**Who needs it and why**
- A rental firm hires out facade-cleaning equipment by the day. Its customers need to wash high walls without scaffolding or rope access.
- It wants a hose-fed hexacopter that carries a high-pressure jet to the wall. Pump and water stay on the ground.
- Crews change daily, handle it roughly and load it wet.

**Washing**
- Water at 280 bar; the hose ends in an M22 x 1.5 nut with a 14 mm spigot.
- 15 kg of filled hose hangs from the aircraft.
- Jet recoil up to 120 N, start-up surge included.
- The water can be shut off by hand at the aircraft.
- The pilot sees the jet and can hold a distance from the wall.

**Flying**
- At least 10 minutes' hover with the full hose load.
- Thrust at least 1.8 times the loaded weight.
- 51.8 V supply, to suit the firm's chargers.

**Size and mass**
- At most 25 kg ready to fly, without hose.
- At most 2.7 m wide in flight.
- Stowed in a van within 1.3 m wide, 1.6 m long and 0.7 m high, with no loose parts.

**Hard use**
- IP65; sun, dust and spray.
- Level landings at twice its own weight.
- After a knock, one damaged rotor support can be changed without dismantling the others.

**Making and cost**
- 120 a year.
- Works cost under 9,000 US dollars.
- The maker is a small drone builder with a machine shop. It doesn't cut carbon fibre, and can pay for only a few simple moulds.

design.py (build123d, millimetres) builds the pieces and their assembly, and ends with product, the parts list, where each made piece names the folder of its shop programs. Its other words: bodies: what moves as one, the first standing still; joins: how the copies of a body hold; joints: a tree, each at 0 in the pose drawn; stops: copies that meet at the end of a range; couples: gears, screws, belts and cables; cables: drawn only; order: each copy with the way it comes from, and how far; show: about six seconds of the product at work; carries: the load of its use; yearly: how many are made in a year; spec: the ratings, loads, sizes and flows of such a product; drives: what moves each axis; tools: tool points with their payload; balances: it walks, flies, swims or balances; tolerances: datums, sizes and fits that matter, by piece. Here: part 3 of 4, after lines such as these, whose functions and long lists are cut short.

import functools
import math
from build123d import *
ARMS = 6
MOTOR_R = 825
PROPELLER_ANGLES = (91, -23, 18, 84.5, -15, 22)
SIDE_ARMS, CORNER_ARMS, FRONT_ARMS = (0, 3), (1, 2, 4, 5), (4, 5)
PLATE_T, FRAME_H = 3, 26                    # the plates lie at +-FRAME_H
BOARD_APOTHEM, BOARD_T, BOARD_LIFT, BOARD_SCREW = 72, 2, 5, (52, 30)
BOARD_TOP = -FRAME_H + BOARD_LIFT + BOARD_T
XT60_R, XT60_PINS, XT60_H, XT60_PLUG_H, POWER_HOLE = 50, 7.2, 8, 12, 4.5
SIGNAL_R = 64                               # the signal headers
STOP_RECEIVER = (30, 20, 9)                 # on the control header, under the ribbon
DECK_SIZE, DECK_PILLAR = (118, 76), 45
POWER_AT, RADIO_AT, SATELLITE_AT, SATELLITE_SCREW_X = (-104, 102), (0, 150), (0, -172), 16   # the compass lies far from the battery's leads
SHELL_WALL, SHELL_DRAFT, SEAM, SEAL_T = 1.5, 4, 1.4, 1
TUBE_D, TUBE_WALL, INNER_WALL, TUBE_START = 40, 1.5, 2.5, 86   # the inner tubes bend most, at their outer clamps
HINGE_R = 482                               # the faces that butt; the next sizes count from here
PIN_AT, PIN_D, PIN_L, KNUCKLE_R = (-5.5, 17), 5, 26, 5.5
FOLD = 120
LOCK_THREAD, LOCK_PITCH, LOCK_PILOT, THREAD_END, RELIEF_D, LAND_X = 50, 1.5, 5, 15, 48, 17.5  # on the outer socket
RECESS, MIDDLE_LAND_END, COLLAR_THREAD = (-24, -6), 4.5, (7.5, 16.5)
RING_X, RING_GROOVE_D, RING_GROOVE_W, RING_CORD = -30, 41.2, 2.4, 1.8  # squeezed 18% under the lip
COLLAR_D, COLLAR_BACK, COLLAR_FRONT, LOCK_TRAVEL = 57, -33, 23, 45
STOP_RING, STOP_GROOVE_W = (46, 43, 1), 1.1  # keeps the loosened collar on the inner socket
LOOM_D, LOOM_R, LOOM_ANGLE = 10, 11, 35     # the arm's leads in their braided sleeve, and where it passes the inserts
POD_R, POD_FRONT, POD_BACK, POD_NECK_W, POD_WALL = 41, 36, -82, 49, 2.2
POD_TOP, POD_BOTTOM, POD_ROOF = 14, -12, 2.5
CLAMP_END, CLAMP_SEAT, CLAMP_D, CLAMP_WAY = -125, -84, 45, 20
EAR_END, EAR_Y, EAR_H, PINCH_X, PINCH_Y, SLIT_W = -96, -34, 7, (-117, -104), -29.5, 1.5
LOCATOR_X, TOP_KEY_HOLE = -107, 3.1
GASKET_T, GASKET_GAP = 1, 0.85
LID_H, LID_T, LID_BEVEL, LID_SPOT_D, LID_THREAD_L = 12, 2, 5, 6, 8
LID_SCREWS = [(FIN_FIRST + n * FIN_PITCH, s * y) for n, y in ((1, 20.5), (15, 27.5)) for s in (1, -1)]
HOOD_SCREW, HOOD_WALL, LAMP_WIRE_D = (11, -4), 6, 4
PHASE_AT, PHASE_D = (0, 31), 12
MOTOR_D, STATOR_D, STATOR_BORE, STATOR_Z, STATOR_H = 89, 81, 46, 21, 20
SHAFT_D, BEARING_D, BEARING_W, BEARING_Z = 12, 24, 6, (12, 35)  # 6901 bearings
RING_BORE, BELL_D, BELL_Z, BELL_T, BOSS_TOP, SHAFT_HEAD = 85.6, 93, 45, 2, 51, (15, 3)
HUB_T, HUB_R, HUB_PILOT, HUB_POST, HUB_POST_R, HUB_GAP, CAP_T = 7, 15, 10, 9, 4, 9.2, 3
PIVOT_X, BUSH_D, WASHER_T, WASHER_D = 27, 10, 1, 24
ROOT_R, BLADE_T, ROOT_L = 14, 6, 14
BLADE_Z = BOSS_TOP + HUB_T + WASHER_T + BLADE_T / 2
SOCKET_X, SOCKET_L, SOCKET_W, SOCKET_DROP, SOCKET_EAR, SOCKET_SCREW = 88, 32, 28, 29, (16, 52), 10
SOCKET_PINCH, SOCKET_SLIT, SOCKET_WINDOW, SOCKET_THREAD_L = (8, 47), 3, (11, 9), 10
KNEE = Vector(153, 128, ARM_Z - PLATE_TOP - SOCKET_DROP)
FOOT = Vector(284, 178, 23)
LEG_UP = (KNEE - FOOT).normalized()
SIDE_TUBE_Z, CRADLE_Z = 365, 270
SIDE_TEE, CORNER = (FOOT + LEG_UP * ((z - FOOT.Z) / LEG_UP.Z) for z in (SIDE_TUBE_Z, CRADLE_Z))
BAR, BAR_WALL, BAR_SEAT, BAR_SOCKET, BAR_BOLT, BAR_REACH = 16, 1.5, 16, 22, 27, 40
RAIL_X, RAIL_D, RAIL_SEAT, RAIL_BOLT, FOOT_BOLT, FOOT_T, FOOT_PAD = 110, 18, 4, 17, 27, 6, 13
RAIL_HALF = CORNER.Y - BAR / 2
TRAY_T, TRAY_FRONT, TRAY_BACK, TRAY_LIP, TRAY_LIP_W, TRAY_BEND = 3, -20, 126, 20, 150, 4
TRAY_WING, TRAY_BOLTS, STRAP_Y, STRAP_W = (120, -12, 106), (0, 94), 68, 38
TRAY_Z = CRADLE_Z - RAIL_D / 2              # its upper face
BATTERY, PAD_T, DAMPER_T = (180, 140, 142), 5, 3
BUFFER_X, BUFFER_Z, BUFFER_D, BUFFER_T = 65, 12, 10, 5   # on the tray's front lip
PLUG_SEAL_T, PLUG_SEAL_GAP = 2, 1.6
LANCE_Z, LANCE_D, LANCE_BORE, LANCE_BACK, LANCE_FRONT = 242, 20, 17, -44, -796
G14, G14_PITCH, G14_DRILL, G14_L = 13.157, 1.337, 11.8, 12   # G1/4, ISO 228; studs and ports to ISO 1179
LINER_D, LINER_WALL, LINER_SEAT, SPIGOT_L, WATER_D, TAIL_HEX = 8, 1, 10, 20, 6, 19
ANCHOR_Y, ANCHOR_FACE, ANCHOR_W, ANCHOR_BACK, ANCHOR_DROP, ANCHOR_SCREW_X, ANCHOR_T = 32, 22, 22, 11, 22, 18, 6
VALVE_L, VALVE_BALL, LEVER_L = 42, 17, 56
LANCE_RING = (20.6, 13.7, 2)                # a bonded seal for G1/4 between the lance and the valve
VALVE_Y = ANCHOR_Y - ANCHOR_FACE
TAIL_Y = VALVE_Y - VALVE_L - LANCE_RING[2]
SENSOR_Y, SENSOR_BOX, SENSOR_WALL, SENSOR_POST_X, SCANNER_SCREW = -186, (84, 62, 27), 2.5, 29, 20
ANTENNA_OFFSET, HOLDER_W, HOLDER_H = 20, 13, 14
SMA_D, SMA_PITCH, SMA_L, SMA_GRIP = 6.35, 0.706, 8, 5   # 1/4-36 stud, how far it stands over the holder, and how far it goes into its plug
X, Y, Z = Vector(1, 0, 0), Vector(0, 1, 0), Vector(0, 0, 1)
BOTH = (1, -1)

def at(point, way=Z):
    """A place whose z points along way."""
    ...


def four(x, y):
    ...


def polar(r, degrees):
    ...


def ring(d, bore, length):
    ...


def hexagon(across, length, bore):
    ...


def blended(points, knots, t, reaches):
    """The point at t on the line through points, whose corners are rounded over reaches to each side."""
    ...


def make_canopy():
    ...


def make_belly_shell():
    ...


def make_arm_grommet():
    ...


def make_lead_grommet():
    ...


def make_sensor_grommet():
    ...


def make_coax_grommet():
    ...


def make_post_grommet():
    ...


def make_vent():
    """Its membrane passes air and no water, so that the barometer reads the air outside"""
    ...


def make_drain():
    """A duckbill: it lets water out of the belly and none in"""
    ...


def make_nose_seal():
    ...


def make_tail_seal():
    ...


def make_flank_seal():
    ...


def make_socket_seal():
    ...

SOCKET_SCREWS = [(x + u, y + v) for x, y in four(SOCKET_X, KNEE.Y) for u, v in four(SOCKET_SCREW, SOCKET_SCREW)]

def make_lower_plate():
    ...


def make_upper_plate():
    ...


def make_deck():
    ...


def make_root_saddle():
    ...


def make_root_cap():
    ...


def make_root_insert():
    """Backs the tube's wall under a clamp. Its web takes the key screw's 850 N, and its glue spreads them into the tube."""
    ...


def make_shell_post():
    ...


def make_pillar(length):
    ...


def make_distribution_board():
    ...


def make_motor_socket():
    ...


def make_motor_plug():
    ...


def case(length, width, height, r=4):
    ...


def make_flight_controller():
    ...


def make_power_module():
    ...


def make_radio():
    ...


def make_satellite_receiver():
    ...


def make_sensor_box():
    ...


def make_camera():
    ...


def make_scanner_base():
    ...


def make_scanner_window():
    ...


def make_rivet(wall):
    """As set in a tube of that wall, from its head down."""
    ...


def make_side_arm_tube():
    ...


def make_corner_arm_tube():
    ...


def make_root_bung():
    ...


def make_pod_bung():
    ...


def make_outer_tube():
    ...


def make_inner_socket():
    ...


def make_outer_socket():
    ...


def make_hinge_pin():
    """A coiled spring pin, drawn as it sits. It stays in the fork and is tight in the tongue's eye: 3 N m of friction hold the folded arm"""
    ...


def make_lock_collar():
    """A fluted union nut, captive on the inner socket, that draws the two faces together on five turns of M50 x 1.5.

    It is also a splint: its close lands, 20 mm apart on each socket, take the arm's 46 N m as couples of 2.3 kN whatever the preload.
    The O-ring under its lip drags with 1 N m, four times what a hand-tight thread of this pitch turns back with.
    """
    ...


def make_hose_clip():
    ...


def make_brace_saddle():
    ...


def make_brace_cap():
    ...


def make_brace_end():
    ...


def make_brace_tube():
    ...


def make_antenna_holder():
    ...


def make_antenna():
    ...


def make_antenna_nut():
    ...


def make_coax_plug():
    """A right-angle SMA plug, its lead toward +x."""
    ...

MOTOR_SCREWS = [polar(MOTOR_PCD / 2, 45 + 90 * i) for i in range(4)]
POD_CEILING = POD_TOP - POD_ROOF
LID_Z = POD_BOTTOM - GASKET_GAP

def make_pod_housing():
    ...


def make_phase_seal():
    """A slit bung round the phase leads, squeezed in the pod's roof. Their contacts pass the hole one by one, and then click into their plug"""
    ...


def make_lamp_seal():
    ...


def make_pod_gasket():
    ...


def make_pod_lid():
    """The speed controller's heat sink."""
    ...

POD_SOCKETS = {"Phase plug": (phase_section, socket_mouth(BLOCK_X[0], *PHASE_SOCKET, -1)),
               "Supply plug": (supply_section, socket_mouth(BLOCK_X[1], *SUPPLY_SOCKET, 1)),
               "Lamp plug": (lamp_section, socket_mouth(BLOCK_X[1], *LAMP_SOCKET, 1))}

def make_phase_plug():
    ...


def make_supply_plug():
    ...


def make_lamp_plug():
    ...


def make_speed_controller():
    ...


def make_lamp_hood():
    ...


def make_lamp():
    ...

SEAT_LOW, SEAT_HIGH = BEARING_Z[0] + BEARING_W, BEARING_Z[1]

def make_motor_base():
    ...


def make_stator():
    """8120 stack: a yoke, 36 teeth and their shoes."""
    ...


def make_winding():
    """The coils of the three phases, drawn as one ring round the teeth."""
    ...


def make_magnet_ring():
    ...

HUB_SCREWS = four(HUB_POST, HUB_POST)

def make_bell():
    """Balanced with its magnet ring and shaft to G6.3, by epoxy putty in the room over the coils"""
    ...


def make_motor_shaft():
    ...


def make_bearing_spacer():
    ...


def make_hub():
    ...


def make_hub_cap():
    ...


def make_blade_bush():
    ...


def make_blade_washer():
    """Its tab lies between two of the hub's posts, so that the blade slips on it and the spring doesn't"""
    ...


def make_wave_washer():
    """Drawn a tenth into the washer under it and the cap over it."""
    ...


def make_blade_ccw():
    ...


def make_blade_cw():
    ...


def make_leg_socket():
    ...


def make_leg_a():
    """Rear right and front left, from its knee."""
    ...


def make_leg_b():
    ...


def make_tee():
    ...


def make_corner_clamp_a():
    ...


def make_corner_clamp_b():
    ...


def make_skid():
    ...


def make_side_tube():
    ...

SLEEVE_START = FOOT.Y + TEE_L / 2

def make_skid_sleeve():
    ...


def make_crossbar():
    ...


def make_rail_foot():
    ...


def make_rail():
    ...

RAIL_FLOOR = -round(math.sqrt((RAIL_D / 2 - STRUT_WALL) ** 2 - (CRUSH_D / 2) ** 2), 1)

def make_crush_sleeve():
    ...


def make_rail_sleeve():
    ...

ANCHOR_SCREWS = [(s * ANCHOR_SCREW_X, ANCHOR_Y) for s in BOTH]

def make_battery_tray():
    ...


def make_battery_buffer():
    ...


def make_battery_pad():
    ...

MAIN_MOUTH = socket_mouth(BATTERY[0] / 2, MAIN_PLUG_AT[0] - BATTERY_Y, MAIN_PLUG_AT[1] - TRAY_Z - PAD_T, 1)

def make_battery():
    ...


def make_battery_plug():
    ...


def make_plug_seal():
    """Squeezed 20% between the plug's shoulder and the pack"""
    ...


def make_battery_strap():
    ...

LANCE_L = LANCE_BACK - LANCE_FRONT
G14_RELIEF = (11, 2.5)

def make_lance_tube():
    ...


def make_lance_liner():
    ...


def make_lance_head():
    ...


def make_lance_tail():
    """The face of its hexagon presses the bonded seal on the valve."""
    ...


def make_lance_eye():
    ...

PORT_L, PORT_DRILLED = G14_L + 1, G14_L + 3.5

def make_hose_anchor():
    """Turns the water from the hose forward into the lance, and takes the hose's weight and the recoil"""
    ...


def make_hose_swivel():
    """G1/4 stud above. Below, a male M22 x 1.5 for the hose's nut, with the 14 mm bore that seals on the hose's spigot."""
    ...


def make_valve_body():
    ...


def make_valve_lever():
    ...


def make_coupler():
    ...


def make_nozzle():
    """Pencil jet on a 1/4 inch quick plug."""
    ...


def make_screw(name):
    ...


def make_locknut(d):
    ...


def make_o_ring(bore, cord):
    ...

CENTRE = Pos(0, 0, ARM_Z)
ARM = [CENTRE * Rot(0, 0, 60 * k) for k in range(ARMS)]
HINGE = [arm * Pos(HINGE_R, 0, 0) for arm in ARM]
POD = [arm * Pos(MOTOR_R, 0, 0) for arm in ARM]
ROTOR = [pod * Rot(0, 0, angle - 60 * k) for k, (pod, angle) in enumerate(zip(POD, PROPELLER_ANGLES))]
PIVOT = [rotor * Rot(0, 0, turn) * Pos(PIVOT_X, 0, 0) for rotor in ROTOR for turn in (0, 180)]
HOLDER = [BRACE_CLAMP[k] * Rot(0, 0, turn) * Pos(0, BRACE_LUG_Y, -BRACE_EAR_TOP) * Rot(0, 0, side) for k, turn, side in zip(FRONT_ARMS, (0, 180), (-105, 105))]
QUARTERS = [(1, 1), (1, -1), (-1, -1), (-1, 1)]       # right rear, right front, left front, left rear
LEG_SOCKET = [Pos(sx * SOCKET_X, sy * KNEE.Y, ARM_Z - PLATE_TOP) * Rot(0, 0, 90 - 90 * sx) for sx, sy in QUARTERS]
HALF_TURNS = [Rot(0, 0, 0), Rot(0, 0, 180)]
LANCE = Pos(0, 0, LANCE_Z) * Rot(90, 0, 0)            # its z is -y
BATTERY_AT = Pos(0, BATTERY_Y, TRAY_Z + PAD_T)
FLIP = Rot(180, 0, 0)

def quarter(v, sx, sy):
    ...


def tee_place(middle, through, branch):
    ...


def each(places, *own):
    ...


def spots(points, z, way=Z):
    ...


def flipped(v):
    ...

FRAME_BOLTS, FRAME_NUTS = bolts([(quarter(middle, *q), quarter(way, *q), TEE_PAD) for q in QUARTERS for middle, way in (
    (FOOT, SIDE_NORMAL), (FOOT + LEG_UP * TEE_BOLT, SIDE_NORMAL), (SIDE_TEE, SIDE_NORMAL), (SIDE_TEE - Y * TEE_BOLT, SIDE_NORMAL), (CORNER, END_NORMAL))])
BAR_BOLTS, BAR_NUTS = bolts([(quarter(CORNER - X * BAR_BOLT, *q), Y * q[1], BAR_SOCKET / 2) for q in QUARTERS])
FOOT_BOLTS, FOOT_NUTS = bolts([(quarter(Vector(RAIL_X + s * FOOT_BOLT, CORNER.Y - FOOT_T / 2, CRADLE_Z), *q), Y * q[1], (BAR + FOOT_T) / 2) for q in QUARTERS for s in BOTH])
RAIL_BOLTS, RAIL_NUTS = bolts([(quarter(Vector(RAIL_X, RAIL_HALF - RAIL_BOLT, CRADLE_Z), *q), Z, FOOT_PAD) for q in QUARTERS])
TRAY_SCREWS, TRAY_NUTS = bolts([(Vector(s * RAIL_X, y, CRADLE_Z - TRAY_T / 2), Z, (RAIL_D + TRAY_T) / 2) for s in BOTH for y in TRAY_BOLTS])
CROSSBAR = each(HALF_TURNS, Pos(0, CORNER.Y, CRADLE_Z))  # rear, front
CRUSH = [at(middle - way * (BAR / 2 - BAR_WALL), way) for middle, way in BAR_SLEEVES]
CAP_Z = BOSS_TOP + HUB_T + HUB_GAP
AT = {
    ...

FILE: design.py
    "Coax plug": [holder * Pos(0, ANTENNA_OFFSET, SMA_L - SMA_GRIP) * Rot(0, 0, turn) for holder, turn in zip(HOLDER, (-135, -45))],
    "Pod housing": POD,
    "Phase seal": each(POD, Pos(*PHASE_AT, POD_CEILING)),
    "Lamp seal": each(POD, Pos(POD_FRONT - HOOD_WALL, 0, HOOD_SCREW[1]) * Plane.YZ.location),
    "Pinch screw": each(POD, *spots([(x, PINCH_Y) for x in PINCH_X], EAR_H)),
    "Locating screw": each(POD, at((LOCATOR_X, POD_NECK_W / 2, 0), Y)),
    "Top locating screw": each(POD, Pos(LOCATOR_X, 0, CLAMP_D / 2)),
    "Pod gasket": each(POD, Pos(0, 0, POD_BOTTOM - (GASKET_T + GASKET_GAP) / 2)),
    "Pod lid": each(POD, Pos(0, 0, LID_Z)),
    "Lid screw": each(POD, *spots(LID_SCREWS, LID_Z - LID_T, -Z)),
    "Speed controller": POD,
    **{name: each(POD, mouth) for name, (_, mouth) in POD_SOCKETS.items()},
    "Lamp hood": POD,
    "Hood screw": each(POD, *[at((POD_FRONT + 3, s * HOOD_SCREW[0], HOOD_SCREW[1]), X) for s in BOTH]),
    "Lamp": POD,
    "Motor base": POD,
    "Motor screw": each(POD, *spots(MOTOR_SCREWS, POD_CEILING, -Z)),
    "Stator": each(POD, Pos(0, 0, STATOR_Z)),
    "Winding": each(POD, Pos(0, 0, STATOR_Z)),
    "Bearing outer ring": each(POD, *[Pos(0, 0, z) for z in BEARING_Z]),
    "Bearing inner ring": each(ROTOR, *[Pos(0, 0, z) for z in BEARING_Z]),
    "Bearing spacer": each(ROTOR, Pos(0, 0, SEAT_LOW)),
    "Motor shaft": ROTOR,
    "Shaft washer": each(ROTOR, Pos(0, 0, BEARING_Z[0] - 1.2)),
    "Shaft screw": each(ROTOR, at((0, 0, BEARING_Z[0] - 1.2), -Z)),
    "Bell": ROTOR,
    "Magnet ring": each(ROTOR, Pos(0, 0, STATOR_Z - 2)),
    "Hub": each(ROTOR, Pos(0, 0, BOSS_TOP)),
    "Hub cap": each(ROTOR, Pos(0, 0, CAP_Z)),
    "Hub screw": each(ROTOR, *spots(HUB_SCREWS, CAP_Z + CAP_T)),
    "Blade bush": each(PIVOT, Pos(0, 0, BOSS_TOP + HUB_T)),
    "Lower blade washer": each(PIVOT, Pos(0, 0, BOSS_TOP + HUB_T)),
    "Upper blade washer": each(PIVOT, Pos(0, 0, BLADE_Z + BLADE_T / 2)),
    "Wave washer": each(PIVOT, Pos(0, 0, BLADE_Z + BLADE_T / 2 + WASHER_T)),
    "Blade screw": each(PIVOT, Pos(0, 0, CAP_Z + CAP_T)),
    "Blade CCW": each([p for i, p in enumerate(PIVOT) if i // 2 % 2 == 0], Pos(0, 0, BLADE_Z)),
    "Blade CW": each([p for i, p in enumerate(PIVOT) if i // 2 % 2 == 1], Pos(0, 0, BLADE_Z)),
    "Leg socket": LEG_SOCKET,
    "Socket screw": each([CENTRE], *spots(SOCKET_SCREWS, -FRAME_H)),
    "Leg pinch screw": each(LEG_SOCKET, *[at((s * SOCKET_PINCH[0], SOCKET_EAR[0] / 2, -SOCKET_PINCH[1]), Y) for s in BOTH]),
    "Leg A": each(HALF_TURNS, Pos(KNEE)),
    "Leg B": each(HALF_TURNS, Pos(flipped(KNEE))),
    "Corner clamp A": each(HALF_TURNS, Pos(CORNER)),
    "Corner clamp B": each(HALF_TURNS, Pos(flipped(CORNER))),
    "Tee": [place for q in QUARTERS for place in (tee_place(quarter(FOOT, *q), Y * -q[1], quarter(LEG_UP, *q)),
                                                  tee_place(quarter(SIDE_TEE, *q), quarter(LEG_UP, *q), Y * -q[1]))],
    "Skid": each(HALF_TURNS, tee_place(Vector(FOOT.X, 0, FOOT.Z), Y, LEG_UP)),
    "Side tube": each(HALF_TURNS, tee_place(Vector(SIDE_TEE.X, 0, SIDE_TEE.Z), Y, LEG_UP)),
    "Skid sleeve": [at((sx * FOOT.X, sy * SLEEVE_START, FOOT.Z), Y * sy) for sx, sy in QUARTERS],
    "Frame bolt": FRAME_BOLTS,
    "Frame nut": FRAME_NUTS,
    "Crossbar": CROSSBAR,
    "Crush sleeve": each(CROSSBAR[:1], *CRUSH[:-1]) + each(CROSSBAR[1:], *CRUSH),
    "Crossbar bolt": BAR_BOLTS,
    "Crossbar nut": BAR_NUTS,
    "Rail foot": [Pos(sx * RAIL_X, sy * RAIL_HALF, CRADLE_Z) * Rot(0, 0, 90 - 90 * sy) for sx, sy in QUARTERS],
    "Foot bolt": FOOT_BOLTS,
    "Foot nut": FOOT_NUTS,
    "Rail": [Plane(origin=(s * RAIL_X, 0, CRADLE_Z), x_dir=Y, z_dir=X).location for s in BOTH],
    "Rail sleeve": spots([(s * RAIL_X, y) for s in BOTH for y in TRAY_BOLTS], CRADLE_Z + RAIL_FLOOR),
    "Rail bolt": RAIL_BOLTS,
    "Rail nut": RAIL_NUTS,
    "Battery tray": [Pos(0, 0, TRAY_Z)],
    "Tray bolt": TRAY_SCREWS,
    "Tray nut": TRAY_NUTS,
    "Battery pad": [Pos(0, 0, TRAY_Z)],
    "Battery buffer": [at((s * BUFFER_X, TRAY_FRONT, TRAY_Z + BUFFER_Z), Y) for s in BOTH],
    "Buffer screw": [at((s * BUFFER_X, TRAY_FRONT - TRAY_T, TRAY_Z + BUFFER_Z), -Y) for s in BOTH],
    "Battery": [BATTERY_AT],
    "Battery plug": [BATTERY_AT * MAIN_MOUTH],
    "Plug seal": [BATTERY_AT * MAIN_MOUTH * Pos(0, 0, (PLUG_SEAL_GAP - PLUG_SEAL_T) / 2)],
    "Battery strap": [Pos(0, STRAP_Y, TRAY_Z)],
    "Hose anchor": [Pos(0, ANCHOR_Y, LANCE_Z)],
    "Anchor screw": spots(ANCHOR_SCREWS, TRAY_Z),
    "Hose swivel": [Pos(0, ANCHOR_Y, LANCE_Z - ANCHOR_DROP)],
    "Valve body": [LANCE * Pos(0, 0, -VALVE_Y)],
    "Valve lever": [LANCE * Pos(0, 0, VALVE_BALL - VALVE_Y)],
    "Lance ring": [LANCE * Pos(0, 0, VALVE_L - VALVE_Y)],
    "Lance tail": [LANCE * Pos(0, 0, -TAIL_Y)],
    "Lance liner": [LANCE * Pos(0, 0, SPIGOT_L - LINER_SEAT - LANCE_BACK)],
    "Lance head": [LANCE * Pos(0, 0, -LANCE_FRONT) * FLIP],
    "Lance tube": [LANCE * Pos(0, 0, -LANCE_BACK)],
    "Lance eye": [Pos(0, -CORNER.Y, LANCE_Z)],
    "Eye screw": [Pos(0, -CORNER.Y, CRADLE_Z + BAR / 2)],
    "Coupler": [LANCE * Pos(0, 0, -LANCE_FRONT)],
    "Nozzle": [LANCE * Pos(0, 0, -LANCE_FRONT)],
}

SCREWS = {
    "Saddle screw": "ISO7380 M4x12", "Key screw": "ISO4762 M4x60", "Cap screw": "ISO4762 M4x40", "Lower plate screw": "ISO7380 M3x10", "Upper plate screw": "ISO7380 M3x10",
    "Canopy screw": "ISO7380 M3x8", "Belly screw": "ISO7380 M3x8", "Board screw": "ISO7380 M3x16", "Deck screw": "ISO7380 M3x10",
    "Sensor box screw": "TAPPING 2.9x13", "Scanner screw": "ISO7380 M3x8", "Receiver screw": "ISO7380 M3x8", "Buffer screw": "ISO7380 M3x6",
    "Brace clamp screw": "ISO7380 M3x14", "Brace screw": "ISO7380 M4x10", "Holder screw": "ISO7380 M4x10", "Pinch screw": "ISO7380 M4x14",
    "Locating screw": "ISO7380 M4x8", "Top locating screw": "ISO7380 M3x5", "Lid screw": "ISO7380 M3x10", "Hood screw": "ISO7380 M3x8", "Motor screw": "ISO4762 M4x10",
    "Shaft screw": "ISO7380 M5x10", "Hub screw": "ISO7380 M3x25", "Blade screw": "ISO7380 M6x20", "Socket screw": "ISO7380 M4x12",
    "Leg pinch screw": "ISO4762 M4x16", "Frame bolt": "ISO7380 M4x35", "Crossbar bolt": "ISO7380 M4x30", "Foot bolt": "ISO7380 M4x30",
    "Rail bolt": "ISO7380 M4x35", "Tray bolt": "ISO7380 M4x30", "Anchor screw": "ISO7380 M4x10", "Eye screw": "ISO7380 M4x25",
}
NUTS = {"Frame nut": 4, "Crossbar nut": 4, "Foot nut": 4, "Rail nut": 4, "Tray nut": 4}


def copies(name, shape=None):
    if shape is None:
        shape = make_screw(SCREWS[name]) if name in SCREWS else make_locknut(NUTS[name])
    return [place * shape for place in AT[name]]


if __name__ == "__main__":
    assembly = Compound(children=[
        *copies("Lower plate", make_lower_plate()),  # Lower plate
        *copies("Upper plate", make_upper_plate()),  # Upper plate
        *copies("Root saddle", make_root_saddle()),  # Root saddle
        *copies("Root cap", make_root_cap()),  # Root cap
        *copies("Key screw"),  # Key screw
        *copies("Saddle screw"),  # Saddle screw
        *copies("Cap screw"),  # Cap screw
        *copies("Shell post", make_shell_post()),  # Shell post
        *copies("Frame pillar", make_pillar(2 * FRAME_H)),  # Frame pillar
        *copies("Lower plate screw"),  # Lower plate screw
        *copies("Upper plate screw"),  # Upper plate screw
        *copies("Canopy", make_canopy()),  # Canopy
        *copies("Belly shell", make_belly_shell()),  # Belly shell
        *copies("Nose seal", make_nose_seal()),  # Nose seal
        *copies("Tail seal", make_tail_seal()),  # Tail seal
        *copies("Flank seal", make_flank_seal()),  # Flank seal
        *copies("Socket seal", make_socket_seal()),  # Socket seal
        *copies("Sensor grommet", make_sensor_grommet()),  # Sensor grommet
        *copies("Coax grommet", make_coax_grommet()),  # Coax grommet
        *copies("Post grommet", make_post_grommet()),  # Post grommet
        *copies("Sealing washer", ring(7, 3, SEAL_T)),  # Sealing washer
        *copies("Canopy screw"),  # Canopy screw
        *copies("Belly screw"),  # Belly screw
        *copies("Arm grommet", make_arm_grommet()),  # Arm grommet
        *copies("Lead grommet", make_lead_grommet()),  # Lead grommet
        *copies("Vent", make_vent()),  # Vent
        *copies("Drain", make_drain()),  # Drain
        *copies("Distribution board", make_distribution_board()),  # Distribution board
        *copies("Board spacer", hexagon(5.5, BOARD_LIFT, 3)),  # Board spacer
        *copies("Board screw"),  # Board screw
        *copies("Deck pillar", make_pillar(DECK_PILLAR)),  # Deck pillar
        *copies("Deck", make_deck()),  # Deck
        *copies("Deck screw"),  # Deck screw
        *copies("Motor socket", make_motor_socket()),  # Motor socket
        *copies("Motor plug", make_motor_plug()),  # Motor plug
        *copies("Stop receiver", case(*STOP_RECEIVER)),  # Stop receiver
        *copies("Damping pad", case(44, 60, DAMPER_T)),  # Damping pad
        *copies("Flight controller", make_flight_controller()),  # Flight controller
        *copies("Power module", make_power_module()),  # Power module
        *copies("Radio", make_radio()),  # Radio
        *copies("Satellite receiver", make_satellite_receiver()),  # Satellite receiver
        *copies("Receiver screw"),  # Receiver screw
        *copies("Sensor box", make_sensor_box()),  # Sensor box
        *copies("Sensor box screw"),  # Sensor box screw
        *copies("Camera", make_camera()),  # Camera
        *copies("Scanner base", make_scanner_base()),  # Scanner base
        *copies("Scanner window", make_scanner_window()),  # Scanner window
        *copies("Scanner screw"),  # Scanner screw
        *copies("Side arm tube", make_side_arm_tube()),  # Side arm tube
        *copies("Corner arm tube", make_corner_arm_tube()),  # Corner arm tube
        *copies("Root insert", make_root_insert()),  # Root insert
        *copies("Root bung", make_root_bung()),  # Root bung
        *copies("Pod bung", make_pod_bung()),  # Pod bung
        *copies("Inner socket", make_inner_socket()),  # Inner socket
        *copies("Outer socket", make_outer_socket()),  # Outer socket
        *copies("Outer tube", make_outer_tube()),  # Outer tube
        *copies("Lock collar", make_lock_collar()),  # Lock collar
        *copies("Collar ring", make_o_ring(RING_GROOVE_D, RING_CORD)),  # Collar ring
        *copies("Stop ring", ring(*STOP_RING)),  # Stop ring
        *copies("Hinge pin", make_hinge_pin()),  # Hinge pin
        *copies("Inner rivet", make_rivet(INNER_WALL)),  # Inner rivet
        *copies("Outer rivet", make_rivet(TUBE_WALL)),  # Outer rivet
        *copies("Hose clip", make_hose_clip()),  # Hose clip
        *copies("Brace saddle", make_brace_saddle()),  # Brace saddle
        *copies("Brace cap", make_brace_cap()),  # Brace cap
        *copies("Brace clamp screw"),  # Brace clamp screw
        *copies("Brace tube", make_brace_tube()),  # Brace tube
        *copies("Brace end", make_brace_end()),  # Brace end
        *copies("Brace screw"),  # Brace screw
        *copies("Antenna holder", make_antenna_holder()),  # Antenna holder
        *copies("Holder screw"),  # Holder screw
        *copies("Antenna", make_antenna()),  # Antenna
        *copies("Antenna nut", make_antenna_nut()),  # Antenna nut
        *copies("Coax plug", make_coax_plug()),  # Coax plug
        *copies("Pod housing", make_pod_housing()),  # Pod housing
        *copies("Phase seal", make_phase_seal()),  # Phase seal
        *copies("Lamp seal", make_lamp_seal()),  # Lamp seal
        *copies("Pinch screw"),  # Pinch screw
        *copies("Locating screw"),  # Locating screw
        *copies("Top locating screw"),  # Top locating screw
        *copies("Pod gasket", make_pod_gasket()),  # Pod gasket
        *copies("Pod lid", make_pod_lid()),  # Pod lid
        *copies("Lid screw"),  # Lid screw
        *copies("Speed controller", make_speed_controller()),  # Speed controller
        *copies("Phase plug", make_phase_plug()),  # Phase plug
        *copies("Supply plug", make_supply_plug()),  # Supply plug
        *copies("Lamp plug", make_lamp_plug()),  # Lamp plug
        *copies("Lamp hood", make_lamp_hood()),  # Lamp hood
        *copies("Hood screw"),  # Hood screw
        *copies("Lamp", make_lamp()),  # Lamp
        *copies("Motor base", make_motor_base()),  # Motor base
        *copies("Motor screw"),  # Motor screw
        *copies("Stator", make_stator()),  # Stator
        *copies("Winding", make_winding()),  # Winding
        *copies("Bearing outer ring", ring(BEARING_D, 16.4, BEARING_W)),  # Bearing outer ring
        *copies("Bearing inner ring", ring(15.8, SHAFT_D, BEARING_W)),  # Bearing inner ring
        *copies("Bearing spacer", make_bearing_spacer()),  # Bearing spacer

        *copies("Motor shaft", make_motor_shaft()),  # Motor shaft
        *copies("Shaft washer", ring(15, 5.3, 1.2)),  # Shaft washer
        *copies("Shaft screw"),  # Shaft screw
        *copies("Bell", make_bell()),  # Bell
        *copies("Magnet ring", make_magnet_ring()),  # Magnet ring
        *copies("Hub", make_hub()),  # Hub
        *copies("Hub cap", make_hub_cap()),  # Hub cap
        *copies("Hub screw"),  # Hub screw
        *copies("Blade bush", make_blade_bush()),  # Blade bush
        *copies("Lower blade washer", make_blade_washer()),  # Lower blade washer
        *copies("Upper blade washer", make_blade_washer()),  # Upper blade washer
        *copies("Wave washer", make_wave_washer()),  # Wave washer
        *copies("Blade screw"),  # Blade screw
        *copies("Blade CCW", make_blade_ccw()),  # Blade CCW
        *copies("Blade CW", make_blade_cw()),  # Blade CW
        *copies("Leg socket", make_leg_socket()),  # Leg socket
        *copies("Socket screw"),  # Socket screw
        *copies("Leg pinch screw"),  # Leg pinch screw
        *copies("Leg A", make_leg_a()),  # Leg A
        *copies("Leg B", make_leg_b()),  # Leg B
        *copies("Corner clamp A", make_corner_clamp_a()),  # Corner clamp A
        *copies("Corner clamp B", make_corner_clamp_b()),  # Corner clamp B
        *copies("Tee", make_tee()),  # Tee
        *copies("Skid", make_skid()),  # Skid
        *copies("Side tube", make_side_tube()),  # Side tube
        *copies("Skid sleeve", make_skid_sleeve()),  # Skid sleeve
        *copies("Frame bolt"),  # Frame bolt
        *copies("Frame nut"),  # Frame nut
        *copies("Crossbar", make_crossbar()),  # Crossbar
        *copies("Crush sleeve", make_crush_sleeve()),  # Crush sleeve
        *copies("Crossbar bolt"),  # Crossbar bolt
        *copies("Crossbar nut"),  # Crossbar nut
        *copies("Rail foot", make_rail_foot()),  # Rail foot
        *copies("Foot bolt"),  # Foot bolt
        *copies("Foot nut"),  # Foot nut
        *copies("Rail", make_rail()),  # Rail
        *copies("Rail sleeve", make_rail_sleeve()),  # Rail sleeve
        *copies("Rail bolt"),  # Rail bolt
        *copies("Rail nut"),  # Rail nut
        *copies("Battery tray", make_battery_tray()),  # Battery tray
        *copies("Tray bolt"),  # Tray bolt
        *copies("Tray nut"),  # Tray nut
        *copies("Battery pad", make_battery_pad()),  # Battery pad
        *copies("Battery buffer", make_battery_buffer()),  # Battery buffer
        *copies("Buffer screw"),  # Buffer screw
        *copies("Battery", make_battery()),  # Battery
        *copies("Battery plug", make_battery_plug()),  # Battery plug
        *copies("Plug seal", make_plug_seal()),  # Plug seal
        *copies("Battery strap", make_battery_strap()),  # Battery strap
        *copies("Hose anchor", make_hose_anchor()),  # Hose anchor
        *copies("Anchor screw"),  # Anchor screw
        *copies("Hose swivel", make_hose_swivel()),  # Hose swivel
        *copies("Valve body", make_valve_body()),  # Valve body
        *copies("Valve lever", make_valve_lever()),  # Valve lever
        *copies("Lance ring", ring(*LANCE_RING)),  # Lance ring
        *copies("Lance tail", make_lance_tail()),  # Lance tail
        *copies("Lance liner", make_lance_liner()),  # Lance liner
        *copies("Lance head", make_lance_head()),  # Lance head
        *copies("Lance tube", make_lance_tube()),  # Lance tube
        *copies("Lance eye", make_lance_eye()),  # Lance eye
        *copies("Eye screw"),  # Eye screw
        *copies("Coupler", make_coupler()),  # Coupler
        *copies("Nozzle", make_nozzle()),  # Nozzle
    ])


# ================================================================ the product
def names(piece, k=None, of=ARMS):
    """The copies of a piece; with k, only the k-th sixth (or other share) of them."""
    every = [f"{piece}-{i + 1}" for i in range(len(AT[piece]))]
    share = len(every) // of
    return every if k is None else every[k * share:(k + 1) * share]


def one(piece, k=0):
    return f"{piece}-{k + 1}"


def numbers(v):
    return [round(c, 4) for c in v]


def point(place, *p):
    return numbers((place * Pos(*p)).position)


def direction(place, way):
    return numbers((place * Pos(way)).position - place.position)


def put(copies_, way=Z, travel=40):
    """Steps that bring each copy in from way, in its own coordinates."""
    steps = {}
    for copy in copies_:
        piece, _, number = copy.rpartition("-")
        steps.setdefault(tuple(direction(AT[piece][int(number) - 1], way)), []).append(copy)
    return [{"put": together, "from": list(side), "travel": travel} for side, together in steps.items()]


def group(name, steps, way, travel):
    return [{"group": name, "steps": steps}, {"put": ["@" + name], "from": numbers(way), "travel": travel}]


def first(*copies_):
    return [{"put": list(copies_)}]


def made(piece, material, finish, folder=None, **more):
    return {piece: {"folder": folder or piece.lower().replace(" ", "_"), "material": material, "finish": finish, **more}}


def bought(piece, name, finish, material, grams, **more):
    return {piece: {"bought": name, "finish": finish, "material": material, "grams": grams, **more}}


def thread(male, d, pitch, start, end):
    return {"male": male, "d": d, "pitch": pitch, "from": list(start), "to": list(end)}


def pillar_threads(length):
    return [thread(False, 3, 0.5, (0, 0, 0), (0, 0, 10)), thread(False, 3, 0.5, (0, 0, length), (0, 0, length - 10))]


CARBON = "phenolic laminate"
ALLOY, ANODISED, BLACK, WEAVE, RED, STEEL = "aluminium 6061-T6", "black anodised", "#18191b plastic", "#2b2d31 plastic", "#ee1230 paint", "stainless steel"
MOTOR = "frameless outrunner motor 8120, 100 rpm/V, 58.8 V 80 A peak, with potted winding and coated stack and magnets, IPX7"
VALVE = "ball valve G1/4, stainless, PTFE seats, 500 bar"
SCANNER = "scanning range sensor 5 V 2 W, IP65"
MAIN = "anti-spark plug with 12 mm contacts, data pins and a gasket, IP67, 250 A lasting, 500 A peak"
SEAM_SEALS = {"Nose seal": 6, "Tail seal": 5, "Flank seal": 5}
BELLY_GROMMETS = {"Lead grommet": ("slit three-hole rubber grommet 30, for 2 x 10 and 3", 5), "Sensor grommet": ("slit two-hole rubber grommet 12, for 2 x 3", 1),
                  "Coax grommet": ("slit rubber grommet 2 x 10", 0.7), "Post grommet": ("rubber grommet 10 x 17", 1.2),
                  "Vent": ("push-in rubber vent 12 with a PTFE membrane, IP67", 1.5), "Drain": ("push-in duckbill drain valve 8", 0.6)}
STUD = thread(True, G14, G14_PITCH, (0, 0, -G14_RELIEF[1]), (0, 0, -G14_L))

PIECES = {}
for entry in [
    *[made(p, CARBON, WEAVE) for p in ("Lower plate", "Upper plate", "Deck", "Side arm tube", "Corner arm tube", "Outer tube", "Brace tube", "Lance tube")],
    *[made(p, ALLOY, ANODISED) for p in ("Root saddle", "Root cap", "Root insert", "Shell post", "Inner socket", "Brace saddle", "Brace cap", "Brace end", "Pod housing",
                                         "Pod lid", "Motor base", "Bell", "Hub", "Hub cap", "Leg socket", "Skid", "Side tube", "Crossbar", "Rail", "Lance eye")],
    made("Outer socket", ALLOY, ANODISED, threads=[thread(True, LOCK_THREAD, LOCK_PITCH, (LOCK_PILOT, 0, 0), (THREAD_END, 0, 0))]),
    made("Lock collar", ALLOY, ANODISED, threads=[thread(False, LOCK_THREAD, LOCK_PITCH, (COLLAR_THREAD[1], 0, 0), (COLLAR_THREAD[0], 0, 0))]),
    made("Bearing spacer", ALLOY, "aluminium"),
    *[made(p, "aluminium 6061-T4", ANODISED) for p in ("Leg A", "Leg B")],
    made("Battery tray", "aluminium 5052-H32", ANODISED),
    *[made(p, "ASA", RED) for p in ("Canopy", "Belly shell")],
    *[made(p, "PA12", BLACK) for p in ("Sensor box", "Hose clip", "Antenna holder", "Lamp hood", "Tee", "Corner clamp A", "Corner clamp B", "Rail foot")],
    *[made(p, "PA6-GF30", "#54585b plastic") for p in ("Blade CCW", "Blade CW")],
    *[made(p, "acetal (POM)", BLACK, "blade_washer") for p in ("Lower blade washer", "Upper blade washer")],
    *[made(p, "stainless steel 303", STEEL) for p in ("Motor shaft", "Blade bush")],
    *[made(p, "stainless steel 316", STEEL) for p in ("Lance liner", "Hose anchor")],
    *[made(p, "stainless steel 316", STEEL, threads=[STUD]) for p in ("Lance head", "Lance tail")],
    made("Pod gasket", "rubber EPDM", "black rubber"),
    *[made(p, "foam", "#151a17 rubber") for p in ("Skid sleeve", "Battery pad", "Socket seal")],
    *[made(p, ALLOY, "aluminium") for p in ("Crush sleeve", "Rail sleeve")],
    made("Distribution board", "FR4", "black plastic"),
    bought("Stator", MOTOR, "steel", "steel", 290),
    bought("Winding", MOTOR, "copper", "copper", 110),
    bought("Magnet ring", MOTOR, ANODISED, "steel", 135),
    bought("Speed controller", "potted sensorless speed controller, 6 to 14 cells, 80 A, with keyed sockets and a 12 V lamp output", BLACK, "epoxy", 70),
    bought("Phase plug", "three-pole motor plug with click-in contacts, 60 A lasting, 90 A peak", "yellow plastic", "PA6", 6),
    bought("Supply plug", "XT60 plug with two signal pins, 60 A lasting, 100 A peak", "yellow plastic", "PA6", 4),
    bought("Lamp plug", "two-pole crimp plug, 2 A", "white plastic", "PA6", 0.3),
    bought("Lamp", "navigation LED lamp 12 V 1 W, sealed", "#e9f2ec plastic", "PC", 10),
    bought("Battery", "sealed lithium polymer battery 14S 51.8 V 22 Ah 20C, IP67, with 250 A slow fuse, protection, thermistor and current sensor", BLACK, "PC", 6400),
    bought("Battery plug", MAIN, BLACK, "PA6", 80),
    bought("Plug seal", MAIN, "black rubber", "silicone", 1),
    bought("Battery buffer", "rubber buffer 10 x 5 with an M3 insert", "black rubber", "rubber EPDM", 0.8, threads=[thread(False, 3, 0.5, (0, 0, 0), (0, 0, BUFFER_T - 1))]),
    bought("Battery strap", "hook-and-loop battery strap 38 mm", "black fabric", "fabric", 30),
    bought("Motor socket", "XT60 board socket, 60 A lasting, 100 A peak", "yellow plastic", "PA6", 4),
    bought("Motor plug", "XT60 plug, 60 A lasting, 100 A peak", "yellow plastic", "PA6", 4),
    bought("Stop receiver", "remote stop receiver with its own hand remote and a six-way signal switch, 5 V 0.5 W", BLACK, "ABS", 12),
    bought("Flight controller", "flight controller with gyroscopes and barometer, 5 V 3 W", ANODISED, "aluminium", 87),
    bought("Damping pad", "adhesive damping pad 44 x 60 x 3", "grey rubber", "foam", 2),
    bought("Power module", "power module, 14S in, 5 V 3 A and 12 V 3 A out", BLACK, "aluminium", 45),
    bought("Radio", "radio receiver and video link 12 V 5 W", ANODISED, "aluminium", 75),
    bought("Satellite receiver", "satellite receiver with compass 5 V 0.5 W", BLACK, "ABS", 45,
           threads=[thread(False, 3, 0.5, (s * SATELLITE_SCREW_X, 0, 0), (s * SATELLITE_SCREW_X, 0, 6)) for s in BOTH]),
    bought("Antenna", "rod antenna 2.4 GHz with bulkhead stud", BLACK, "TPE", 14, threads=[thread(True, SMA_D, SMA_PITCH, (0, 0, HOLDER_H - 2), (0, 0, HOLDER_H + SMA_L))]),
    bought("Antenna nut", "SMA bulkhead nut 1/4-36", "blackened steel", "brass", 0.4, threads=[thread(False, SMA_D, SMA_PITCH, (0, 0, 0), (0, 0, 2))]),
    bought("Coax plug", "right-angle SMA plug, sealed", "blackened steel", "brass", 3, threads=[thread(False, SMA_D, SMA_PITCH, (0, 0, 0), (0, 0, SMA_GRIP))]),
    bought("Camera", "video camera 12 V 2 W, IP67", BLACK, "aluminium", 30),
    bought("Scanner base", SCANNER, ANODISED, "aluminium", 90, threads=[thread(False, 3, 0.5, (x, y, 0), (x, y, -7)) for x, y in four(SCANNER_SCREW, SCANNER_SCREW)]),
    bought("Scanner window", SCANNER, "#12301f plastic", "PC", 90),
    bought("Arm grommet", "rubber grommet 40 x 56", "black rubber", "rubber EPDM", 22),
    bought("Sealing washer", "rubber washer 3 x 7 x 1", "black rubber", "rubber EPDM", 0.1),
    *[bought(p, name, "black rubber", "rubber EPDM", grams) for p, (name, grams) in BELLY_GROMMETS.items()],
    *[bought(p, "EPDM H profile for 1.5 mm sheet, cut to length", "#c8142c rubber", "rubber EPDM", grams) for p, grams in SEAM_SEALS.items()],
    bought("Frame pillar", "hexagon spacer M3 x 52", ANODISED, "aluminium", 3, threads=pillar_threads(2 * FRAME_H)),
    bought("Deck pillar", "hexagon spacer M3 x 45", ANODISED, "aluminium", 3, threads=pillar_threads(DECK_PILLAR)),
    bought("Board spacer", "hexagon spacer M3 x 5, tapped through", "brass", "brass", 0.8, threads=[thread(False, 3, 0.5, (0, 0, 0), (0, 0, BOARD_LIFT))]),
    *[bought(p, "closed-cell foam backer rod 50, 15 long", "grey rubber", "foam", 1) for p in ("Root bung", "Pod bung")],
    bought("Phase seal", "slit three-hole rubber bung 12, for 3 x 4", "black rubber", "rubber EPDM", 0.5),
    bought("Lamp seal", "slit two-hole rubber bung 4, for 2 x 1.3", "black rubber", "rubber EPDM", 0.1),
    *[bought(p, f"sealed countersunk blind rivet 4 x {length}", STEEL, "stainless steel", grams, set=True)
      for p, length, grams in (("Inner rivet", 9.5, 0.9), ("Outer rivet", 8, 0.8))],
    bought("Stop ring", "spiral retaining ring for a 44 mm shaft, 1 thick", "blackened steel", "stainless spring steel 301", 1.6),
    bought("Hinge pin", "coiled spring pin ISO 8750 5 x 26", STEEL, "stainless spring steel 301", 2.6),
    bought("Lance ring", "self-centring bonded seal G1/4, stainless and NBR, 700 bar", STEEL, "stainless steel", 2),
    bought("Shaft washer", "wide washer ISO 7093 M5", STEEL, "stainless steel", 1.5),
    bought("Hose swivel", "swivel inlet G1/4 male to M22 x 1.5 male with 14 mm bore, stainless, 350 bar", STEEL, "stainless steel", 90,
           threads=[thread(True, G14, G14_PITCH, (0, 0, 0), (0, 0, G14_L)), thread(True, 22, 1.5, (0, 0, -22), (0, 0, -36))]),
    bought("Valve body", VALVE, "blackened steel", "stainless steel", 110,
           threads=[thread(True, G14, G14_PITCH, (0, 0, 0), (0, 0, -G14_L)), thread(False, G14, G14_PITCH, (0, 0, VALVE_L), (0, 0, VALVE_L - PORT_L))]),
    bought("Valve lever", VALVE, BLACK, "stainless steel", 25),
    bought("Coupler", "1/4 inch ball-lock quick coupler G1/4 with O-ring, 300 bar", "brass", "brass", 110, threads=[thread(False, G14, G14_PITCH, (0, 0, 0), (0, 0, PORT_L))]),
    bought("Nozzle", "0 degree nozzle 1.2 mm on a 1/4 inch quick plug, 300 bar", "#d81232 plastic", "stainless steel", 20),
    *[bought(p, "ball bearing 6901-2RS, 12 x 24 x 6", "steel", "steel", grams) for p, grams in (("Bearing outer ring", 7), ("Bearing inner ring", 4))],
    bought("Wave washer", "wave spring 10.5 x 20 x 0.3, 2 mm free, 60 N at 1.2 mm", STEEL, "stainless spring steel 301", 0.6, flexible=True),
    {"Collar ring": {"bought": "ORING 41.2x1.8"}},
    *[{p: {"bought": size, "finish": STEEL}} for p, size in SCREWS.items()],
    *[{p: {"bought": f"ISO10511 M{d}", "finish": STEEL}} for p, d in NUTS.items()],
]:
    PIECES.update(entry)

ON_ARM = ("Outer socket", "Outer tube", "Pod bung", "Phase seal", "Lamp seal", "Outer rivet", "Hose clip", "Pod housing", "Pinch screw", "Locating screw",
          "Top locating screw", "Pod gasket", "Pod lid", "Lid screw", "Speed controller", *POD_SOCKETS, "Lamp hood", "Hood screw", "Lamp", "Motor base",
          "Motor screw", "Stator", "Winding", "Bearing outer ring")
ON_ROTOR = ("Bearing inner ring", "Bearing spacer", "Motor shaft", "Shaft washer", "Shaft screw", "Bell", "Magnet ring", "Hub", "Hub cap", "Hub screw",
            "Blade bush", "Lower blade washer", "Upper blade washer", "Wave washer", "Blade screw")
UNLOCKED = -360 * LOCK_TRAVEL / LOCK_PITCH
BLADE_FOLD, BLADE_PARKED = 90, 85


def blade_copy(k, i):
    return one("Blade CW" if k % 2 else "Blade CCW", k // 2 * 2 + i)


def parked(k):
    """The rotor square to its arm, and both blades laid back along it."""
    angle = (PROPELLER_ANGLES[k] - 60 * k + 180) % 360 - 180
    side = math.copysign(1, angle)
    return {f"rotor {k + 1}": 90 * side - angle, f"blade {k + 1}a": BLADE_PARKED * side, f"blade {k + 1}b": -BLADE_PARKED * side}


BODIES = {"frame": ["Lower plate-1"], "valve lever": ["Valve lever-1"]}
JOINTS = [{"name": "valve", "type": "hinge", "on": "frame", "moves": "valve lever", "at": point(AT["Valve lever"][0], 0, 0, 0), "axis": [1, 0, 0],
           "range": [0, 90], "holds_by": ["Valve body-1", "Valve lever-1"]}]
INNER_TUBES = dict(zip(SIDE_ARMS + CORNER_ARMS, names("Side arm tube") + names("Corner arm tube")))
STOPS, JOINS, DRIVES, COUPLES = [], [], [], []
for k in range(ARMS):
    n = k + 1
    BODIES[f"collar {n}"] = [one("Lock collar", k)]
    BODIES[f"arm {n}"] = [c for p in ON_ARM for c in names(p, k)]
    BODIES[f"rotor {n}"] = [c for p in ON_ROTOR for c in names(p, k)]
    JOINTS += [
        {"name": f"lock {n}", "type": "turn-slide", "on": "frame", "moves": f"collar {n}", "at": point(HINGE[k], 0, 0, 0), "axis": direction(ARM[k], X),
         "range": {"slide": [-LOCK_TRAVEL, 0], "turn": [UNLOCKED, 0]}, "holds_by": [one("Collar ring", k), one("Lock collar", k)]},
        {"name": f"fold {n}", "type": "hinge", "on": "frame", "moves": f"arm {n}", "at": point(HINGE[k], *PIN_AT, 0), "axis": [0, 0, 1], "range": [0, FOLD],
         "after": {f"lock {n}.turn": UNLOCKED, **parked(k)}, "holds_by": [one("Hinge pin", k), one("Outer socket", k)]},
        {"name": f"rotor {n}", "type": "hinge", "on": f"arm {n}", "moves": f"rotor {n}", "at": point(POD[k], 0, 0, STATOR_Z), "axis": [0, 0, 1]}]
    STOPS += [{"joint": f"fold {n}", "at": a, "between": [one("Outer socket", k), one("Inner socket", k)]} for a in (0, FOLD)]
    STOPS += [{"joint": f"lock {n}.slide", "at": x, "between": [one("Lock collar", k), one(stop, k)]} for x, stop in ((0, "Inner socket"), (-LOCK_TRAVEL, "Stop ring"))]
    COUPLES.append({"follows": f"lock {n}.slide", "drive": f"lock {n}.turn", "ratio": LOCK_PITCH / 360, "between": [one("Lock collar", k), one("Outer socket", k)]})
    DRIVES.append({"joint": f"rotor {n}", "by": [one("Stator", k), one("Magnet ring", k)], "rated": 3.2, "peak": 6, "speed": 24000})
    for i, letter in enumerate("ab"):
        BODIES[f"blade {n}{letter}"] = [blade_copy(k, i)]
        JOINTS.append({"name": f"blade {n}{letter}", "type": "hinge", "on": f"rotor {n}", "moves": f"blade {n}{letter}", "axis": [0, 0, 1],
                       "at": point(PIVOT[2 * k + i], 0, 0, BLADE_Z), "range": [-BLADE_FOLD, BLADE_FOLD],
                       "holds_by": [one("Upper blade washer", 2 * k + i), blade_copy(k, i)]})
        STOPS += [{"joint": f"blade {n}{letter}", "at": s * BLADE_FOLD, "between": [blade_copy(k, i), one("Hub", k)]} for s in BOTH]
    JOINS += [[one(a, k), one(b, k), how] for a, b, how in (
        ("Outer tube", "Outer socket", "glue"), ("Pod bung", "Outer tube", "press"), ("Phase seal", "Pod housing", "press"), ("Lamp seal", "Pod housing", "press"),
        ("Hinge pin", "Inner socket", "press"), ("Hose clip", "Outer tube", "glue"),
        ("Pod housing", "Outer tube", "clamp"), ("Stator", "Motor base", "glue"), ("Magnet ring", "Bell", "glue"), ("Motor shaft", "Bell", "press"),
        ("Speed controller", "Pod lid", "glue"), ("Lamp", "Lamp hood", "glue"), ("Motor plug", "Motor socket", "press"),
        *[(p, "Speed controller", "press") for p in POD_SOCKETS])]
    JOINS += [[c, one("Motor base", k), "press"] for c in names("Bearing outer ring", k)]
    JOINS += [[c, INNER_TUBES[k], how] for piece, how in (("Root cap", "clamp"), ("Brace cap", "clamp"), ("Inner socket", "glue"), ("Root insert", "glue"),
                                                           ("Root bung", "press"), ("Arm grommet", "press")) for c in names(piece, k)]
    JOINS.append([one("Motor socket", k), "Distribution board-1", "solder"])
    # Every screw in a tapped hole has thread locker; only those that spin are listed
    JOINS += [[c, one(into, k), "glue"] for piece, into in (("Shaft screw", "Motor shaft"), ("Hub screw", "Bell"), ("Blade screw", "Hub")) for c in names(piece, k)]

LEGS = ["Leg A-1", "Leg B-1", "Leg A-2", "Leg B-2"]           # by quarter
CORNER_CLAMPS = ["Corner clamp A-1", "Corner clamp B-1", "Corner clamp A-2", "Corner clamp B-2"]
JOINS += [[one("Leg socket", q), LEGS[q], "clamp"] for q in range(4)]
JOINS += [[c, "Lower plate-1", "glue"] for c in names("Socket seal")]   # self-adhesive
JOINS += [[one("Skid sleeve", q), one("Skid", q // 2), "glue"] for q in range(4)]
JOINS += [[one("Brace end", i), one("Brace tube", i // 2), "glue"] for i in range(8)]
JOINS += [[c, "Belly shell-1", how] for pieces, how in ((SEAM_SEALS, "glue"), (BELLY_GROMMETS, "press")) for piece in pieces for c in names(piece)]
JOINS += [[f"{a}-1", f"{b}-1", how] for a, b, how in (
    ("Valve body", "Hose anchor", "glue"), ("Hose swivel", "Hose anchor", "glue"), ("Coupler", "Lance head", "glue"),   # anaerobic pipe sealant, 350 bar
    ("Stop receiver", "Distribution board", "solder"), ("Damping pad", "Deck", "glue"), ("Flight controller", "Damping pad", "glue"), ("Power module", "Upper plate", "glue"), ("Radio", "Upper plate", "glue"),
    ("Camera", "Sensor box", "glue"), ("Battery pad", "Battery tray", "glue"),
    ("Battery strap", "Battery", "tie"), ("Battery strap", "Battery tray", "tie"),    # hook and loop
    ("Battery plug", "Battery", "press"),
    ("Lance liner", "Lance head", "weld"), ("Lance liner", "Lance tail", "weld"),     # TIG, proof-tested at 420 bar
    ("Lance tube", "Lance head", "glue"), ("Lance tube", "Lance tail", "glue"),
    ("Nozzle", "Coupler", "snap"))]     # a ball lock, let go by the coupler's sleeve


def bolted(bolt, nut, which):
    return put([one(bolt, i) for i in which], Z, 55) + put([one(nut, i) for i in which], Z, 9)


def arm_steps(k):
    own = lambda piece: names(piece, k)
    out, n = Vector(direction(ARM[k], X)), k + 1
    low, high = zip(own("Bearing outer ring"), own("Bearing inner ring"))
    bell = first(*own("Bell")) + put(own("Motor shaft"), Z, 45) + put(own("Magnet ring"), -Z, 40)
    motor = (first(*own("Motor base")) + put(low, -Z, 10) + put(own("Bearing spacer"), Z, 30) + put(high, Z, 10) + put(own("Stator") + own("Winding"), Z, 30)
             + group(f"bell {n}", bell, Z, 40) + put(own("Shaft washer"), -Z, 5) + put(own("Shaft screw"), Z, 15))
    pod = (first(*own("Pod housing")) + group(f"motor {n}", motor, Z, 20) + put(own("Motor screw")) + put(own("Phase seal"), -Z, 28)
           + put(own("Lamp seal"), Z, 10) + put(own("Lamp hood"), X, 15) + put(own("Hood screw")) + put(own("Lamp"), X, 20))
    # The loom is threaded through the arm before the pod goes on. The three plugs go in while the lid hangs on their leads, 35 mm under the pod.
    lid = first(*own("Pod lid")) + put(own("Speed controller"), Z, 10) + [step for p in POD_SOCKETS for step in put(own(p), Z, 8)]
    inner, outer = own("Root insert")
    arm = (first(*own("Inner socket")) + put(own("Collar ring"), -Z, 55) + put(own("Outer socket"), X, 15) + put(own("Hinge pin")) + put(own("Lock collar"), -X, 110)
           + [{"put": own("Stop ring"), "in_place": "wound"}] + put([INNER_TUBES[k]], -X, 50) + put(own("Inner rivet"), Z, 10)
           + put(own("Root bung"), -Z, 120) + put([outer], -X, 105) + put([inner], -X, 20)
           + put(own("Outer tube"), X, 60) + put(own("Outer rivet"), Z, 10) + put(own("Hose clip"), X, 205) + put(own("Pod bung"), Z, 20)
           + group(f"pod {n}", pod, out, 45) + put(own("Locating screw") + own("Top locating screw"), Z, 15) + put(own("Pinch screw"), Z, 20)
           + put(own("Pod gasket"), -Z, 15) + group(f"lid {n}", lid, -Z, 30) + put(own("Lid screw"), Z, 25))
    # Each arm slides into its two closed clamps and is keyed at once; it comes out alone the same way, with its four cap screws slackened.
    return group(f"arm {n}", arm, out, 140) + put(own("Key screw"), Z, 65)


def side_frame(s):
    """The right (0) or left (1) pair of legs with their skid."""
    rear, front = (2 * s, 2 * s + 1) if s == 0 else (2 * s + 1, 2 * s)
    along = lambda q, sign: numbers(quarter(LEG_UP * sign, *QUARTERS[q]))

    def leg(q):
        steps = first(LEGS[q]) + [{"put": [c], "from": along(q, -1), "travel": t} for c, t in (
            (one("Tee", 2 * q + 1), 380), (CORNER_CLAMPS[q], 280), (one("Tee", 2 * q), 35))]
        return steps + bolted("Frame bolt", "Frame nut", [5 * q + 1, 5 * q + 2, 5 * q + 4])
    steps = (leg(rear) + [{"put": [one("Side tube", s)], "from": [0, -1, 0], "travel": 35}] + group(f"front leg {s + 1}", leg(front), -Y, 35)
             + [{"put": [one("Skid", s)], "from": [0, -1, 0], "travel": 560}]
             + bolted("Frame bolt", "Frame nut", [5 * q + i for q in (rear, front) for i in (0, 3)]) + put(names("Skid sleeve", s, 2), Z, 140))
    return group(f"side frame {s + 1}", steps, X * (1 - 2 * s), 45)


def crossbar_steps(quarters):
    sleeves = names("Crush sleeve")[4 * quarters[0]:][:4]
    return (first(one("Crossbar", quarters[0])) + put(sleeves, Z, 20) + put([one("Rail foot", q) for q in quarters], -Y, 10)
            + bolted("Foot bolt", "Foot nut", [2 * q + i for q in quarters for i in (0, 1)]))


INLET = first("Hose anchor-1") + put(["Valve body-1", "Valve lever-1"], Z, 15) + put(["Hose swivel-1"], -Z, 15)
TRAY = (first("Battery tray-1") + put(names("Battery buffer"), Z, 8) + put(names("Buffer screw"), Z, 10) + group("inlet", INLET, -Z, 10)
        + put(names("Anchor screw"), Z, 15) + put(["Battery pad-1"], Z, 25))
LANCE_STEPS = (first("Lance liner-1") + put(["Lance tail-1", "Lance head-1"], -Z, 15) + put(["Lance tube-1"], Z, LANCE_L + 20) + put(["Lance eye-1"], -Y, LANCE_L)
               + put(["Coupler-1"], Z, 15) + put(["Nozzle-1"], Z, 25) + put(["Lance ring-1"], -Z, 15))
CRADLE = (crossbar_steps((0, 3)) + put(names("Rail"), -X, 30) + group("front crossbar", crossbar_steps((1, 2)), -Y, 30)
          + bolted("Rail bolt", "Rail nut", range(4)) + put(names("Rail sleeve"), Z, 20) + group("tray", TRAY, -Z, 40) + bolted("Tray bolt", "Tray nut", range(4))
          + put(names("Crush sleeve")[-1:], Z, 20) + group("lance", LANCE_STEPS, -Y, 160) + put(["Eye screw-1"]))
# The gear is built on the bench with its sockets loose on the legs; its bolts and pinch screws are tightened once the sockets are screwed to the plate.
GEAR = CRADLE + side_frame(0) + side_frame(1) + bolted("Crossbar bolt", "Crossbar nut", range(4)) + put(names("Leg socket"), -X, 35) + put(names("Leg pinch screw"), Z, 150)
TOP = first("Upper plate-1") + put(["Satellite receiver-1"], Z, 10) + put(names("Receiver screw"), Z, 12)
SENSORS = (first("Sensor box-1") + put(["Scanner base-1", "Scanner window-1"], -Z, 10) + put(names("Scanner screw"))
           + [{"put": ["Camera-1"], "path": [[0, 6, 0], [0, 0, 35]]}])
BOARD = first("Distribution board-1") + put(names("Motor socket"), Z, 10) + put(["Stop receiver-1"], Z, 10)
ORDER = (
    first("Lower plate-1") + put(names("Root saddle"), Z, 10) + put(names("Saddle screw"), Z, 15)
    + put(names("Shell post") + names("Frame pillar"), Z, 10) + put(names("Lower plate screw"), Z, 15)
    + put(names("Board screw"), Z, 20) + put(names("Board spacer"), Z, 15) + group("board", BOARD, Z, 30) + put(names("Deck pillar"), Z, 15)
    + put(names("Socket seal"), -Z, 60)
    + group("belly", first("Belly shell-1") + put([c for piece in BELLY_GROMMETS for c in names(piece)], -Z, 10), -Z, 90) + put(names("Sealing washer", 1, 2), Z, 5) + put(names("Belly screw"), Z, 12)
    + group("sensors", SENSORS, -Z, 20) + put(names("Sensor box screw"), Z, 15)
    + group("gear", GEAR, -Z, 60) + put(names("Socket screw"), Z, 15)
    + [{"put": names(piece), "from": [0, 0, 1], "travel": 60} for piece in (*SEAM_SEALS, "Arm grommet")]
    + put(names("Root cap"), -Z, 30) + group("top", TOP, Z, 20) + put(names("Cap screw"), Z, 45) + put(names("Upper plate screw"), Z, 15)
    + [step for k in range(ARMS) for step in arm_steps(k)] + put(names("Motor plug"), Z, 10)
    + put(["Deck-1"], Z, 10) + put(names("Deck screw"), Z, 15) + put(["Damping pad-1"], Z, 10)
    + put(["Flight controller-1", "Power module-1", "Radio-1"], Z, 10)
    + [step for saddle in names("Brace saddle") for step in put([saddle], Z, 30)]
    + [step for i in range(4) for step in group(f"brace {i + 1}", first(one("Brace tube", i)) + put(names("Brace end", i, 4), -X, 22), -Z, 70)]
    + put(names("Brace cap"), Z, 25) + put(names("Brace clamp screw"), Z, 18)
    + [{"put": [c], "path": [[0, 0, -30], numbers(Vector(place.position.X, place.position.Y) * 0.6)]} for c, place in zip(names("Brace screw"), AT["Brace screw"])]
    + [step for i in range(2) for step in group(f"antenna {i + 1}", first(one("Antenna holder", i)) + put([one("Antenna", i)], -Z, 22) + put([one("Antenna nut", i)], Z, 10), -Z, 10)]
    + put(names("Holder screw"), Z, 22) + put(names("Coax plug"), Z, 8) + put(["Canopy-1"], Z, 70) + put(names("Sealing washer", 0, 2), Z, 5) + put(names("Canopy screw"), Z, 12)
    + put(names("Hub"), Z, 10) + put(names("Blade bush"), Z, 12) + put(names("Lower blade washer"), Z, 12) + put(names("Blade CCW") + names("Blade CW"), Z, 12)
    + put(names("Upper blade washer"), Z, 6) + put(names("Wave washer"), Z, 6) + put(names("Hub cap"), Z, 6) + put(names("Hub screw") + names("Blade screw"), Z, 28)
    + [{"put": ["Battery-1"], "path": [[0, 0, 19], [0, 260, 0]]}, {"put": ["Battery strap-1"], "in_place": "threaded"}]
    + group("main plug", first("Battery plug-1") + put(["Plug seal-1"], -Z, 20), X, 20))


# Supply rails and what hangs on them:
#   51.8 V (58.8 V full), from the battery: 45 A hovering, 93 A with all the hose, 135 A at the motors' rated torque, 342 A for seconds of full thrust.
#       Its 250 A slow fuse (minutes at 342 A), the 250 A plug (500 A peak), two 25 mm2 silicone leads (1 K a second at 342 A), the distribution board (150 A lasting, 342 A peak).
#       From the board, six branches (15 A hovering, 57 A peak), each with a 60 A fuse, an XT60 and a twisted 12 AWG pair, to the 80 A speed controllers:
#       a short in one arm stops that rotor alone. From each controller, three 12 AWG phase leads (34 A rated, 63 A peak) to its stator.
#       From the board's 5 A fuse, a pair to the power module.
#   12 V 3 A, from the power module: radio and camera.   5 V 3 A, from the power module: flight controller, and through it satellite receiver, range sensor and stop receiver.
#   12 V 0.1 A, from each speed controller: its lamp.
#   Signals: flight controller, ribbon, stop receiver, board, one pair along each arm to its controller; radio to flight controller; camera to radio; radio to both antennas.
#       The battery's data lead gives the flight controller its current, by which that limits thrust and corrects the compass.
#   The rotors have no brakes or encoders. The stop receiver cuts all six signals when its own remote says so, without the flight controller,
#       and lets them pass if its link is lost; the battery plug is the isolator. The flight controller halts the approach to a wall by the range sensor.
def cable(d, colour, *legs):
    """legs: (body, place, [(point, way), ...])"""
    return {"d": d, "finish": colour + " rubber",
            "through": [[body, point(place, *p), direction(place, Vector(way).normalized())] for body, place, path in legs for p, way in path]}


def rounded(bend, *points):
    """Points and ways along a line whose corners are bent to that radius."""
    points = [Vector(p) for p in points]
    ways = [(b - a).normalized() for a, b in zip(points, points[1:])]
    path = [(points[0], ways[0])]
    for corner, before, after in zip(points[1:], ways, ways[1:]):
        reach = bend * math.tan(math.radians(before.get_angle(after) / 2))
        path += [(corner - before * reach, before), (corner + after * reach, after)]
    path.append((points[-1], ways[-1]))
    return [stop for stop, onward in zip(path, path[1:]) if (onward[0] - stop[0]).length > 0.1] + path[-1:]


def beside(path, offset):
    """A lead that starts so far off the path, and follows it without a twist."""
    lead, offset = [], Vector(offset)
    for (p, way), (_, before) in zip(path, path[:1] + path):
        if before.get_angle(way) > 0.1:
            offset = offset.rotate(Axis((0, 0, 0), before.cross(way)), before.get_angle(way))
        lead.append((p + offset, way))
    return lead


def eased(x, start, end, reach=18):
    """Rises evenly from 0 at start to 1 at end, with rounded corners."""
    return blended([0, 0, 1, 1], [start - 2 * reach, start, end, end + 2 * reach], x, [reach, reach])


# In the inner tube the loom is set in an open coil, which holds 44 mm to spare for the 36 that a fold draws, and pulls them back
COIL_START, COIL_END, COIL_FADE, COIL_PITCH = 218, 400, (420, 460), 92
TWIST_START, TWIST_END, TWISTS = 120, 700, 6
LOOM_END, LOOM_STEP = MOTOR_R + CLAMP_SEAT + 1, 16
LOOM_STATIONS = (range(TUBE_START + 4, HINGE_R - 5, LOOM_STEP), range(LOOM_END, HINGE_R + 10, -3 * LOOM_STEP // 2)[::-1])   # on the frame, and on the folding arm


def loom_axis(x):
    turns = eased(x, COIL_START, COIL_END) * (COIL_END - COIL_START) / COIL_PITCH
    return Vector(x, *polar(LOOM_R * (1 - eased(x, *COIL_FADE)), LOOM_ANGLE + 360 * turns))


def in_loom(stations, y, z):
    """The way of the lead that lies at y, z in the loom's section."""
    def place(x):
        way = (loom_axis(x + 0.1) - loom_axis(x)).normalized()
        twisted = Y.rotate(Axis.X, 360 * TWISTS * eased(x, TWIST_START, TWIST_END))
        up = way.cross(twisted).normalized()
        return loom_axis(x) + up.cross(way) * y + up * z
    return [(place(x), place(x + 0.1) - place(x)) for x in stations]


PLUG_TOP = BOARD_TOP + XT60_H + XT60_PLUG_H
LEAD_STARTS = [*[[((XT60_R, s * XT60_PINS / 2, PLUG_TOP), Z), ((XT60_R + 17, s * XT60_PINS / 2 + 3, PLUG_TOP + 14), (1, 0.35, -0.2))] for s in BOTH],
               [((SIGNAL_R, 0, BOARD_TOP), Z), ((SIGNAL_R + 2, 2, -6), (0.4, 0.3, 1))]]
